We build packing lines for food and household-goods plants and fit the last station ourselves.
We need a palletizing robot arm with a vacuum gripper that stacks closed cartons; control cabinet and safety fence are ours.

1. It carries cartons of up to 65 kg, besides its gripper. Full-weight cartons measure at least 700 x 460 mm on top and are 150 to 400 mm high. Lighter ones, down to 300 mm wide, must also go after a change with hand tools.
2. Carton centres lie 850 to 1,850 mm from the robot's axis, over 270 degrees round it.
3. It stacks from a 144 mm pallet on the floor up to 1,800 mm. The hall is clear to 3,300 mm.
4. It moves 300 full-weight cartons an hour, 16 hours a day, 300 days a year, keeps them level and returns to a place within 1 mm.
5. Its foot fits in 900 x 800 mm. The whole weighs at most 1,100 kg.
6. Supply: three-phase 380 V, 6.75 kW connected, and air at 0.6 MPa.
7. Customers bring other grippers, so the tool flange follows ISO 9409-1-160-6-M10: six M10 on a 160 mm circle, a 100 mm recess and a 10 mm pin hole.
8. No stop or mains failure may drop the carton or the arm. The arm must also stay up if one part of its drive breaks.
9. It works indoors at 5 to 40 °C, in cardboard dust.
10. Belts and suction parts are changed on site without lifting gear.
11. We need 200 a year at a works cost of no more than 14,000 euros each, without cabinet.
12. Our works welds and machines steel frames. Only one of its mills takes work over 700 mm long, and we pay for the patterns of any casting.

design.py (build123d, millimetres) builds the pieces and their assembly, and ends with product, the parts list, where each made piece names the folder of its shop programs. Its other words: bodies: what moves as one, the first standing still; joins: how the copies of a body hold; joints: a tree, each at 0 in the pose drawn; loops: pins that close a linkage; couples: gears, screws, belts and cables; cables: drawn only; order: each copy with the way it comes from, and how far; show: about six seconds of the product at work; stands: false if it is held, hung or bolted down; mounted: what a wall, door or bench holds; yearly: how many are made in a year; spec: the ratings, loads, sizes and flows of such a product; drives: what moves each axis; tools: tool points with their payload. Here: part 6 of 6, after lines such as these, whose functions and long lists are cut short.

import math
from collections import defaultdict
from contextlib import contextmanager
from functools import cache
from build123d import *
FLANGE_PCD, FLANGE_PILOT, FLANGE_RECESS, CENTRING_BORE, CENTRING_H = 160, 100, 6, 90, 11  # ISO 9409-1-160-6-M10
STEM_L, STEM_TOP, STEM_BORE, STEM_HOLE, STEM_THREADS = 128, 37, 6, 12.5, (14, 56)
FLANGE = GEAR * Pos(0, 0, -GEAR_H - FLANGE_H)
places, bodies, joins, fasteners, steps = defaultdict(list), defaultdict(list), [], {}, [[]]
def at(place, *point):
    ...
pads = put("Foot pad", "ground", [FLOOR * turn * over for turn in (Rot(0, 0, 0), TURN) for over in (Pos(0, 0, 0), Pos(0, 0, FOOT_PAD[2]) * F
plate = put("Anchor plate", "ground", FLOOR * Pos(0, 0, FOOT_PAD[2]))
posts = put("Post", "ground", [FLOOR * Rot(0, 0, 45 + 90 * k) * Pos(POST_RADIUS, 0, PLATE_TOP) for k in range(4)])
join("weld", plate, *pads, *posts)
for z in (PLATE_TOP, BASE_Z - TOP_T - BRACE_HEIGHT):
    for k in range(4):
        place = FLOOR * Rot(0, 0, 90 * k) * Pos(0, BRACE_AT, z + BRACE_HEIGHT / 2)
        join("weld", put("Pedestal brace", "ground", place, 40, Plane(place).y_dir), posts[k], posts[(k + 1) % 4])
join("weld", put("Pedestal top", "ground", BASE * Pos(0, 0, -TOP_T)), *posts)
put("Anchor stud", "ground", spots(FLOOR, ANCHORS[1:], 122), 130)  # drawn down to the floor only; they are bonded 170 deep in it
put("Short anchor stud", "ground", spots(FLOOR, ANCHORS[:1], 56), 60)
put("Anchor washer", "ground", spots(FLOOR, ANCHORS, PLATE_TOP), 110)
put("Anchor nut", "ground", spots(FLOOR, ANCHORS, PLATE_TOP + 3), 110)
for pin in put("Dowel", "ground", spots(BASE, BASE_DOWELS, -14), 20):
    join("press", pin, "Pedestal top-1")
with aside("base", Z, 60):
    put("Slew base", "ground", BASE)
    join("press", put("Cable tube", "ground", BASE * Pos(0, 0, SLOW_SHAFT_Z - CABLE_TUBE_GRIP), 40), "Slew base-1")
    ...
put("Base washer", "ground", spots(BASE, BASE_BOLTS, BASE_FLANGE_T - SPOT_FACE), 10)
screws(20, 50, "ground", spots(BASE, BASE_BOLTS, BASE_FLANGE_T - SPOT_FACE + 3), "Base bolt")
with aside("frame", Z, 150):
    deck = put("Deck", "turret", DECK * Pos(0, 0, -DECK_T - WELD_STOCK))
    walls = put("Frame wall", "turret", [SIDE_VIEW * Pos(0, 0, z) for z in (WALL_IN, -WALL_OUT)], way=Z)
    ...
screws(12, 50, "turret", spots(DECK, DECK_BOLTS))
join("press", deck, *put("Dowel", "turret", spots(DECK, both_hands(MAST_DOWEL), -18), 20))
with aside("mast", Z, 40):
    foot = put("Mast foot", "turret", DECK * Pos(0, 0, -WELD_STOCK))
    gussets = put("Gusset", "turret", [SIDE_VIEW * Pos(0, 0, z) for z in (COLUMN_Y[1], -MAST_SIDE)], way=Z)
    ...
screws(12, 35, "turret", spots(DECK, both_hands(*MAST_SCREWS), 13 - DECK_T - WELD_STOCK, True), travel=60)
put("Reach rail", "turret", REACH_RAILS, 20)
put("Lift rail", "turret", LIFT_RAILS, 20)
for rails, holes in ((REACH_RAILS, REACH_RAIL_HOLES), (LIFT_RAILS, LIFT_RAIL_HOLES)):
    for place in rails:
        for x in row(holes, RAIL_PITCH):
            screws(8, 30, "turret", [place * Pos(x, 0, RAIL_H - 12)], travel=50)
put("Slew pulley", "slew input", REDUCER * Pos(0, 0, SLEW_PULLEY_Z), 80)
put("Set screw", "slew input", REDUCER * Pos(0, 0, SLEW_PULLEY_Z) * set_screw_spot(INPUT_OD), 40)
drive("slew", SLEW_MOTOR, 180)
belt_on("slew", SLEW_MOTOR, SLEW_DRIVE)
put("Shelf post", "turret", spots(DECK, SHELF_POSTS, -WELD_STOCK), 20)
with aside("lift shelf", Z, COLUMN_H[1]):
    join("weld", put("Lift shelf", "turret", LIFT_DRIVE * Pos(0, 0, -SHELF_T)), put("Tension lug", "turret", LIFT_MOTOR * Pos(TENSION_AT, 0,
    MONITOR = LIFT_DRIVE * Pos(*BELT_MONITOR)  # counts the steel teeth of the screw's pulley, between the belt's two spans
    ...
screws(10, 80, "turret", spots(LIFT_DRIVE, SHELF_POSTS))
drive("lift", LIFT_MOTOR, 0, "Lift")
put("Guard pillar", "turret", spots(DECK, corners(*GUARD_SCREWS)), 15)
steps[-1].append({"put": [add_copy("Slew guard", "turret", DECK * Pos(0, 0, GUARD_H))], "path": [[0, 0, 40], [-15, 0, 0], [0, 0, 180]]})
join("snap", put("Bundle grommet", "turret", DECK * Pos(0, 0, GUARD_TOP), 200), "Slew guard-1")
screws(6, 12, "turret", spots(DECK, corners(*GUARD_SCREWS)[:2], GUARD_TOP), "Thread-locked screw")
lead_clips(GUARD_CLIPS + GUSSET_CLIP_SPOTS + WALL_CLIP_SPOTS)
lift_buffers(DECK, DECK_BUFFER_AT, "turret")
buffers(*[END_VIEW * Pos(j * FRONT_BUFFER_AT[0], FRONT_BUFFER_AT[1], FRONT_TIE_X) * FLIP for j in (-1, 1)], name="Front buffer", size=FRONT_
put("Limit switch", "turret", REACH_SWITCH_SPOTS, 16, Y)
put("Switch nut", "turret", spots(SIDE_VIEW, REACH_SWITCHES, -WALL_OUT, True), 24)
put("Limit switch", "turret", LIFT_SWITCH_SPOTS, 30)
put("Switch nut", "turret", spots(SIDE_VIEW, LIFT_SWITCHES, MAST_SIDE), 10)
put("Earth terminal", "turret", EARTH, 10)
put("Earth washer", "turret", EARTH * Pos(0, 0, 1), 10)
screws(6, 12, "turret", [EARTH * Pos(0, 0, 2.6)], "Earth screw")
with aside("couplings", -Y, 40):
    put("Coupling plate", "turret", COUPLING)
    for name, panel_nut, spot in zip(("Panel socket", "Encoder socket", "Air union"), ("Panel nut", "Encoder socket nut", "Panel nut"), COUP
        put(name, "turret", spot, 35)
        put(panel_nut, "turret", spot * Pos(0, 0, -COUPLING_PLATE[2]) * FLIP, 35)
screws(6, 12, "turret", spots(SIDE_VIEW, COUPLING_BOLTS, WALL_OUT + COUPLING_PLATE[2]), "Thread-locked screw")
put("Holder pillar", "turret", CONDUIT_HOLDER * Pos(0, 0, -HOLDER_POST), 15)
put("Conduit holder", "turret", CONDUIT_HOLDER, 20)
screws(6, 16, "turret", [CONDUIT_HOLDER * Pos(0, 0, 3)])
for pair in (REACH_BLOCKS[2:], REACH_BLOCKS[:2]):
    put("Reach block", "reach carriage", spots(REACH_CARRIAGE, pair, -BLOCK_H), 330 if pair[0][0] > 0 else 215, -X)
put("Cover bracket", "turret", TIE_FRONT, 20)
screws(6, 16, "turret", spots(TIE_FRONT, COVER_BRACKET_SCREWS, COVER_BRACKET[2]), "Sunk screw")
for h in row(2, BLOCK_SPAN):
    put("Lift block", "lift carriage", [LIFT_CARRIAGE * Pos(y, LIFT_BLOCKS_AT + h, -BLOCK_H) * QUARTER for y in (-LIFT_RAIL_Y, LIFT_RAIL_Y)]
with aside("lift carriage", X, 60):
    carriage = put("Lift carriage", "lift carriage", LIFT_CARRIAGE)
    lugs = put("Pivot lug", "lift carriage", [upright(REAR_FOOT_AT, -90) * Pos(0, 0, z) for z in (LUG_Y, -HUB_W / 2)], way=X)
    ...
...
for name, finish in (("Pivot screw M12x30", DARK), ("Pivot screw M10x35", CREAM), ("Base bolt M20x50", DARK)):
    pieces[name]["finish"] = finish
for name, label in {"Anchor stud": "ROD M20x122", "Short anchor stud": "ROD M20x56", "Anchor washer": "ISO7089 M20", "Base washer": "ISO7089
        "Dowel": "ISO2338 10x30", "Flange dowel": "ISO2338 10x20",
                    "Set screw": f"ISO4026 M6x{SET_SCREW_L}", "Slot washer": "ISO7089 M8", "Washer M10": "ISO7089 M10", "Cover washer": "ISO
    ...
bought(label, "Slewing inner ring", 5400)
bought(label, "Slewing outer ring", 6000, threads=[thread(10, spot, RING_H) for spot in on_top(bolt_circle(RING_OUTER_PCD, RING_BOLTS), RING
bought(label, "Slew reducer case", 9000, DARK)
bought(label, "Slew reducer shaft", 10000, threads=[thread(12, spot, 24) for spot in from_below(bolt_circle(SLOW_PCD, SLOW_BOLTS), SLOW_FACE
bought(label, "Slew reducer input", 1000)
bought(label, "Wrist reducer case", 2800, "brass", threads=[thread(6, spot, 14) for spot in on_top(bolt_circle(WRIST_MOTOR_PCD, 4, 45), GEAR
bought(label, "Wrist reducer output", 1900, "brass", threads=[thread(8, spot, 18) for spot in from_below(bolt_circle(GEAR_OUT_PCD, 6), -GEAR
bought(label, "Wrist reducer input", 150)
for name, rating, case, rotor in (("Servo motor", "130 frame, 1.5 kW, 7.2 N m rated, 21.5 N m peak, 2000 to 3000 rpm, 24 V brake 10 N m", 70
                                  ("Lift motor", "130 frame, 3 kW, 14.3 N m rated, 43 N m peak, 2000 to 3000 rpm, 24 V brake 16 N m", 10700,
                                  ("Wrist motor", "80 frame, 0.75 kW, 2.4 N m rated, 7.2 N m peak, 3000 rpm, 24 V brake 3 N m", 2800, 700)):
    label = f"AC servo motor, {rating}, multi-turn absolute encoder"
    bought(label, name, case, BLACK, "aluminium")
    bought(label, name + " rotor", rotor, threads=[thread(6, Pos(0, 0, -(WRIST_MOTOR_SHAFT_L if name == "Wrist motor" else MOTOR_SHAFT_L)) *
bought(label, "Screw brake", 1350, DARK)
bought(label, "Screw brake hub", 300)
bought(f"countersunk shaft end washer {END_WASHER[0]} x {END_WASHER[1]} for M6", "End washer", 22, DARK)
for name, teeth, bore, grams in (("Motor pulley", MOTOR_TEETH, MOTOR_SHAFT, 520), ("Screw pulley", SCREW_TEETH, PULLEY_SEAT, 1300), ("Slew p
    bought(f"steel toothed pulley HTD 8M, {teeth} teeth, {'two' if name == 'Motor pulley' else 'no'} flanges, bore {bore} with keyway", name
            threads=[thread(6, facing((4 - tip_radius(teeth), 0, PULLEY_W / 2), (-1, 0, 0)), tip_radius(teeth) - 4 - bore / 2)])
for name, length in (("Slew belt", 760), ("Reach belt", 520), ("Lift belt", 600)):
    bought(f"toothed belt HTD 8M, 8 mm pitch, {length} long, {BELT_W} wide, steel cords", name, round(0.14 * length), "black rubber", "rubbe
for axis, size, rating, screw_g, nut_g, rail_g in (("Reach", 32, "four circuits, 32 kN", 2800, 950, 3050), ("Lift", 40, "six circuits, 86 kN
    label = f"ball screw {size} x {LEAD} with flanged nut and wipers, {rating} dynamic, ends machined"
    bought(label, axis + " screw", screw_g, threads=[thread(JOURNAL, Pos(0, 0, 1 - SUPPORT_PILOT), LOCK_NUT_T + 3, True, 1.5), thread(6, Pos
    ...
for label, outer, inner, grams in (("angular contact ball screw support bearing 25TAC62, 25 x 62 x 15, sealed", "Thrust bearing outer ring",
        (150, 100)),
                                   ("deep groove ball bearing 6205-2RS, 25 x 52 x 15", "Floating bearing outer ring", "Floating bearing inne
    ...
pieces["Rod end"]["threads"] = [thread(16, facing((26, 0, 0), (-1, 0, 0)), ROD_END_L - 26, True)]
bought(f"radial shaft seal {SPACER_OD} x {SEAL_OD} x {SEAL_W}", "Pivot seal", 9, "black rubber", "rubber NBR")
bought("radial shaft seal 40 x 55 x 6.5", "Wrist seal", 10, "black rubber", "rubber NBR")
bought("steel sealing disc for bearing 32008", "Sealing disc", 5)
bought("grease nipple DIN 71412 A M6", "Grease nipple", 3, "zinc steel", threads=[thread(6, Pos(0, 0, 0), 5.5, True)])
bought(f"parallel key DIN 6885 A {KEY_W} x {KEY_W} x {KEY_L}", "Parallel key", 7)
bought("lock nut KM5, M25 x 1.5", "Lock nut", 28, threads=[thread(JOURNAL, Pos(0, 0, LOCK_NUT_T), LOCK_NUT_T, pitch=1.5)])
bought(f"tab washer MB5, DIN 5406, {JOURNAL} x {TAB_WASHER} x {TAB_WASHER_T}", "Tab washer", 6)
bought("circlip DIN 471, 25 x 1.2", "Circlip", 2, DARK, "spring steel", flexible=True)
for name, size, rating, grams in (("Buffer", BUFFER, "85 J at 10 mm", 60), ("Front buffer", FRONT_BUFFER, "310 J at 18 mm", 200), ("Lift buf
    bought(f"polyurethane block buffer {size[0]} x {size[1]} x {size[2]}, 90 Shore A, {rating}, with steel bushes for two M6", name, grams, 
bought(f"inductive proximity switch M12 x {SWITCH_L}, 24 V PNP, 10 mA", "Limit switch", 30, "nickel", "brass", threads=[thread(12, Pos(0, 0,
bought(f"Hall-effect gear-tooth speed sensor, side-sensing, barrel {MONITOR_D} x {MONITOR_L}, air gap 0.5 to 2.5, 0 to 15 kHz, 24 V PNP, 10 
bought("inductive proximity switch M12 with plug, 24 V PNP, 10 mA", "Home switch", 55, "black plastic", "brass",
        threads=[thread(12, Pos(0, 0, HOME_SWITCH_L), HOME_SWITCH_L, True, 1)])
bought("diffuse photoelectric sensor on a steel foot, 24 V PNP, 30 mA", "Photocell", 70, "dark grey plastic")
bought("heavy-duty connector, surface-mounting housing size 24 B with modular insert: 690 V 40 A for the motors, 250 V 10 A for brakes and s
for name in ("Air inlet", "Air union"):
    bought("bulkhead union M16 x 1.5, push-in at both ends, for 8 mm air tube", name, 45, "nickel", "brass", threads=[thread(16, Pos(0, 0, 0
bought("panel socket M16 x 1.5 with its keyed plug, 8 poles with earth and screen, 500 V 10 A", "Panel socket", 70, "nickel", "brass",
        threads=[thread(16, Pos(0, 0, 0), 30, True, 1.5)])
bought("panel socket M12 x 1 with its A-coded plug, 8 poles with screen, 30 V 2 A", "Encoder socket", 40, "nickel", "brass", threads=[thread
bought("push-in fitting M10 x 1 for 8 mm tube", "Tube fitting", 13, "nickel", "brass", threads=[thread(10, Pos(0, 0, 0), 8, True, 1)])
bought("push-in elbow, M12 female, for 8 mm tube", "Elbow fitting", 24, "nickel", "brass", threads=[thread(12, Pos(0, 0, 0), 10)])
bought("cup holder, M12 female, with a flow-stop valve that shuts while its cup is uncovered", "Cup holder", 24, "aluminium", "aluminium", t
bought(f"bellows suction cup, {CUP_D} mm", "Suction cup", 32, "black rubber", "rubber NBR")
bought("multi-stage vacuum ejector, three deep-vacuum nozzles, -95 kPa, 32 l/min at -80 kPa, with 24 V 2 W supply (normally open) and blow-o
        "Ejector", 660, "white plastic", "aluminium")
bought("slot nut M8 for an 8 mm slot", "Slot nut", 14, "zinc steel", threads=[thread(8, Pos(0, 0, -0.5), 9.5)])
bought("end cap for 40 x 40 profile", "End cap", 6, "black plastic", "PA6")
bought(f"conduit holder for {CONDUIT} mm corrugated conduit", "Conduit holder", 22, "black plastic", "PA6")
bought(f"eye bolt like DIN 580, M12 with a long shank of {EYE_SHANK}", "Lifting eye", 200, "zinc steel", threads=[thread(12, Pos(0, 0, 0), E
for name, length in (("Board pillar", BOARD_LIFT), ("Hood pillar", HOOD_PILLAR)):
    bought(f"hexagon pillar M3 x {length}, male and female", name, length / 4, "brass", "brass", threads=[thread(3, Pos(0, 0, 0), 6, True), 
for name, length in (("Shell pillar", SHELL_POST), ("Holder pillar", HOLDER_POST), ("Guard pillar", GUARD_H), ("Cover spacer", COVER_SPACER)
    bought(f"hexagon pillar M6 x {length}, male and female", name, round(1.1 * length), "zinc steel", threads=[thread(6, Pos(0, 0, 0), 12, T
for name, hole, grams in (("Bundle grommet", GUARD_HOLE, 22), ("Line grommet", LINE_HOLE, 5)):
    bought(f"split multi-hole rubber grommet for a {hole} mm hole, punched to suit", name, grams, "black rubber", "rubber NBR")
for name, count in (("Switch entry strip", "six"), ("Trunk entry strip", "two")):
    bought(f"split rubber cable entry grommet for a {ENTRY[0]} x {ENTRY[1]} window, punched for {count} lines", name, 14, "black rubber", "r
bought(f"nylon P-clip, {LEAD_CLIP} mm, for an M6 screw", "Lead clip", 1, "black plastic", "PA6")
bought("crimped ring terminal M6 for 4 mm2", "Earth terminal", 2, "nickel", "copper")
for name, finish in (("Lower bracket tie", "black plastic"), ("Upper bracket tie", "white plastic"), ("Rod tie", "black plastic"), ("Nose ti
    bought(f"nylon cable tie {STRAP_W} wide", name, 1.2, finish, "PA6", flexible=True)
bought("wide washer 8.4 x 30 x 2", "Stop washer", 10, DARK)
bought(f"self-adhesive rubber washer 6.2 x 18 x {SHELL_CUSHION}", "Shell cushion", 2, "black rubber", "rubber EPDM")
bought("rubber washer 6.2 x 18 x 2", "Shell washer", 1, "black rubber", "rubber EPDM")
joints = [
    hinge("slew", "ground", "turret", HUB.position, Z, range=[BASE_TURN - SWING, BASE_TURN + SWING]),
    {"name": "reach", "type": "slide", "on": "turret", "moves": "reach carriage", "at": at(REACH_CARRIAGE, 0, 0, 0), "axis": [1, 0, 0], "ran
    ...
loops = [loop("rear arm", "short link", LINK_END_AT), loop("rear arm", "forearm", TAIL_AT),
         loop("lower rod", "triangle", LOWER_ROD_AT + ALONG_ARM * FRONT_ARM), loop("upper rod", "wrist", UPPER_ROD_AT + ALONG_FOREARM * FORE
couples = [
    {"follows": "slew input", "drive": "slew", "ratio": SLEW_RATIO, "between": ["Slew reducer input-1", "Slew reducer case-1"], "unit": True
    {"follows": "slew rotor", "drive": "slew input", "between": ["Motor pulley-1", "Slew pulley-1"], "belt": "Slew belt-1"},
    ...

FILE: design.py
product = {
    "name": "Four-axis carton palletizing robot arm with vacuum gripper",
    "yearly": 200,
    "pieces": pieces,
    "bodies": dict(bodies),
    "joins": joins,
    "joints": joints,
    "loops": loops,
    "couples": couples,
    # Motor torque x ratio x efficiency: 0.8 through a cycloidal reducer, 0.85 through belt and ball screw; the reducers' own limits and the lift drive's current limit cap the peaks. The speeds are those at 3000 rpm, where the large motors give two thirds of their rated torque.
    "drives": [
        {"joint": "slew", "by": ["Servo motor-1", "Servo motor rotor-1"], "rated": 900, "peak": 2450, "speed": 110, "brake": True},
        {"joint": "reach", "by": ["Servo motor-2", "Servo motor rotor-2"], "rated": 5700, "peak": 17000, "speed": 330, "brake": True},
        {"joint": "lift", "by": ["Lift motor-1", "Lift motor rotor-1"], "rated": 11400, "peak": 28000, "speed": 330, "brake": True},
        {"joint": "wrist", "by": ["Wrist motor-1", "Wrist motor rotor-1"], "rated": 150, "peak": 410, "speed": 220, "brake": True},
    ],
    # The rated carton hangs on the eight cups, which their inserts hold open, at -75 kPa; the vacuum switch frees the lift at -72 kPa.
    # The controller keeps it to 3 m/s2 upward or 2 m/s2 sideways, in a stop too; cartons to 30 kg go at the slew's full speed at full reach.
    "tools": [{"on": "Tool flange-1", "at": at(FLANGE, 0, 0, 0), "payload_kg": 65}],
    "cables": cables,
    "order": steps[0],
    "show": [
        {"move": {"lift": 120, "reach": 40}, "seconds": 1},
        {"move": {"lift": -170, "reach": 0}, "seconds": 1.2},
        {"move": {"slew": 90, "wrist": 90, "reach": 120}, "seconds": 1.3},
        {"move": {"lift": 40}, "seconds": 0.9},
        {"move": {"lift": -100, "reach": 20}, "seconds": 0.7},
        {"move": {"slew": 0, "wrist": 0, "reach": 0, "lift": 0}, "seconds": 1.2},
    ],
    "stands": False,
    "mounted": [*pads, "Anchor stud-1", "Anchor stud-2", "Anchor stud-3", "Short anchor stud-1"],
    "spec": {
        "grams": 970000,
        "volts": 380,  # for the motors; board, switches, brakes and valves run on the cabinet's 24 V
        "watts": 6750,
        "mates": [["Tool flange-1", f"PCD {FLANGE_PCD}"]],
        "loads": [{"on": "Gripper plate-1", "newtons": 640, "way": [0, 0, -1], "at": at(FLANGE, 0, 0, PLATE_UNDER)}],  # the carton
        # Vacuum through the manifold and down the farthest cup's stem; a tube joins them.
        "flows": [{"of": "air", "bar": 0.85, "in": at(MANIFOLD_INLET, 0, 0, 12), "out": at(MANIFOLD_OUTLETS[-1], 0, 0, 12), "bore": 3.5},
                  {"of": "air", "bar": 0.85, "in": at(ELBOWS[-1], 0, 16, 12), "out": at(ELBOWS[-1], 0, 0, -STEM_L - 4), "bore": 5}],
    },
}
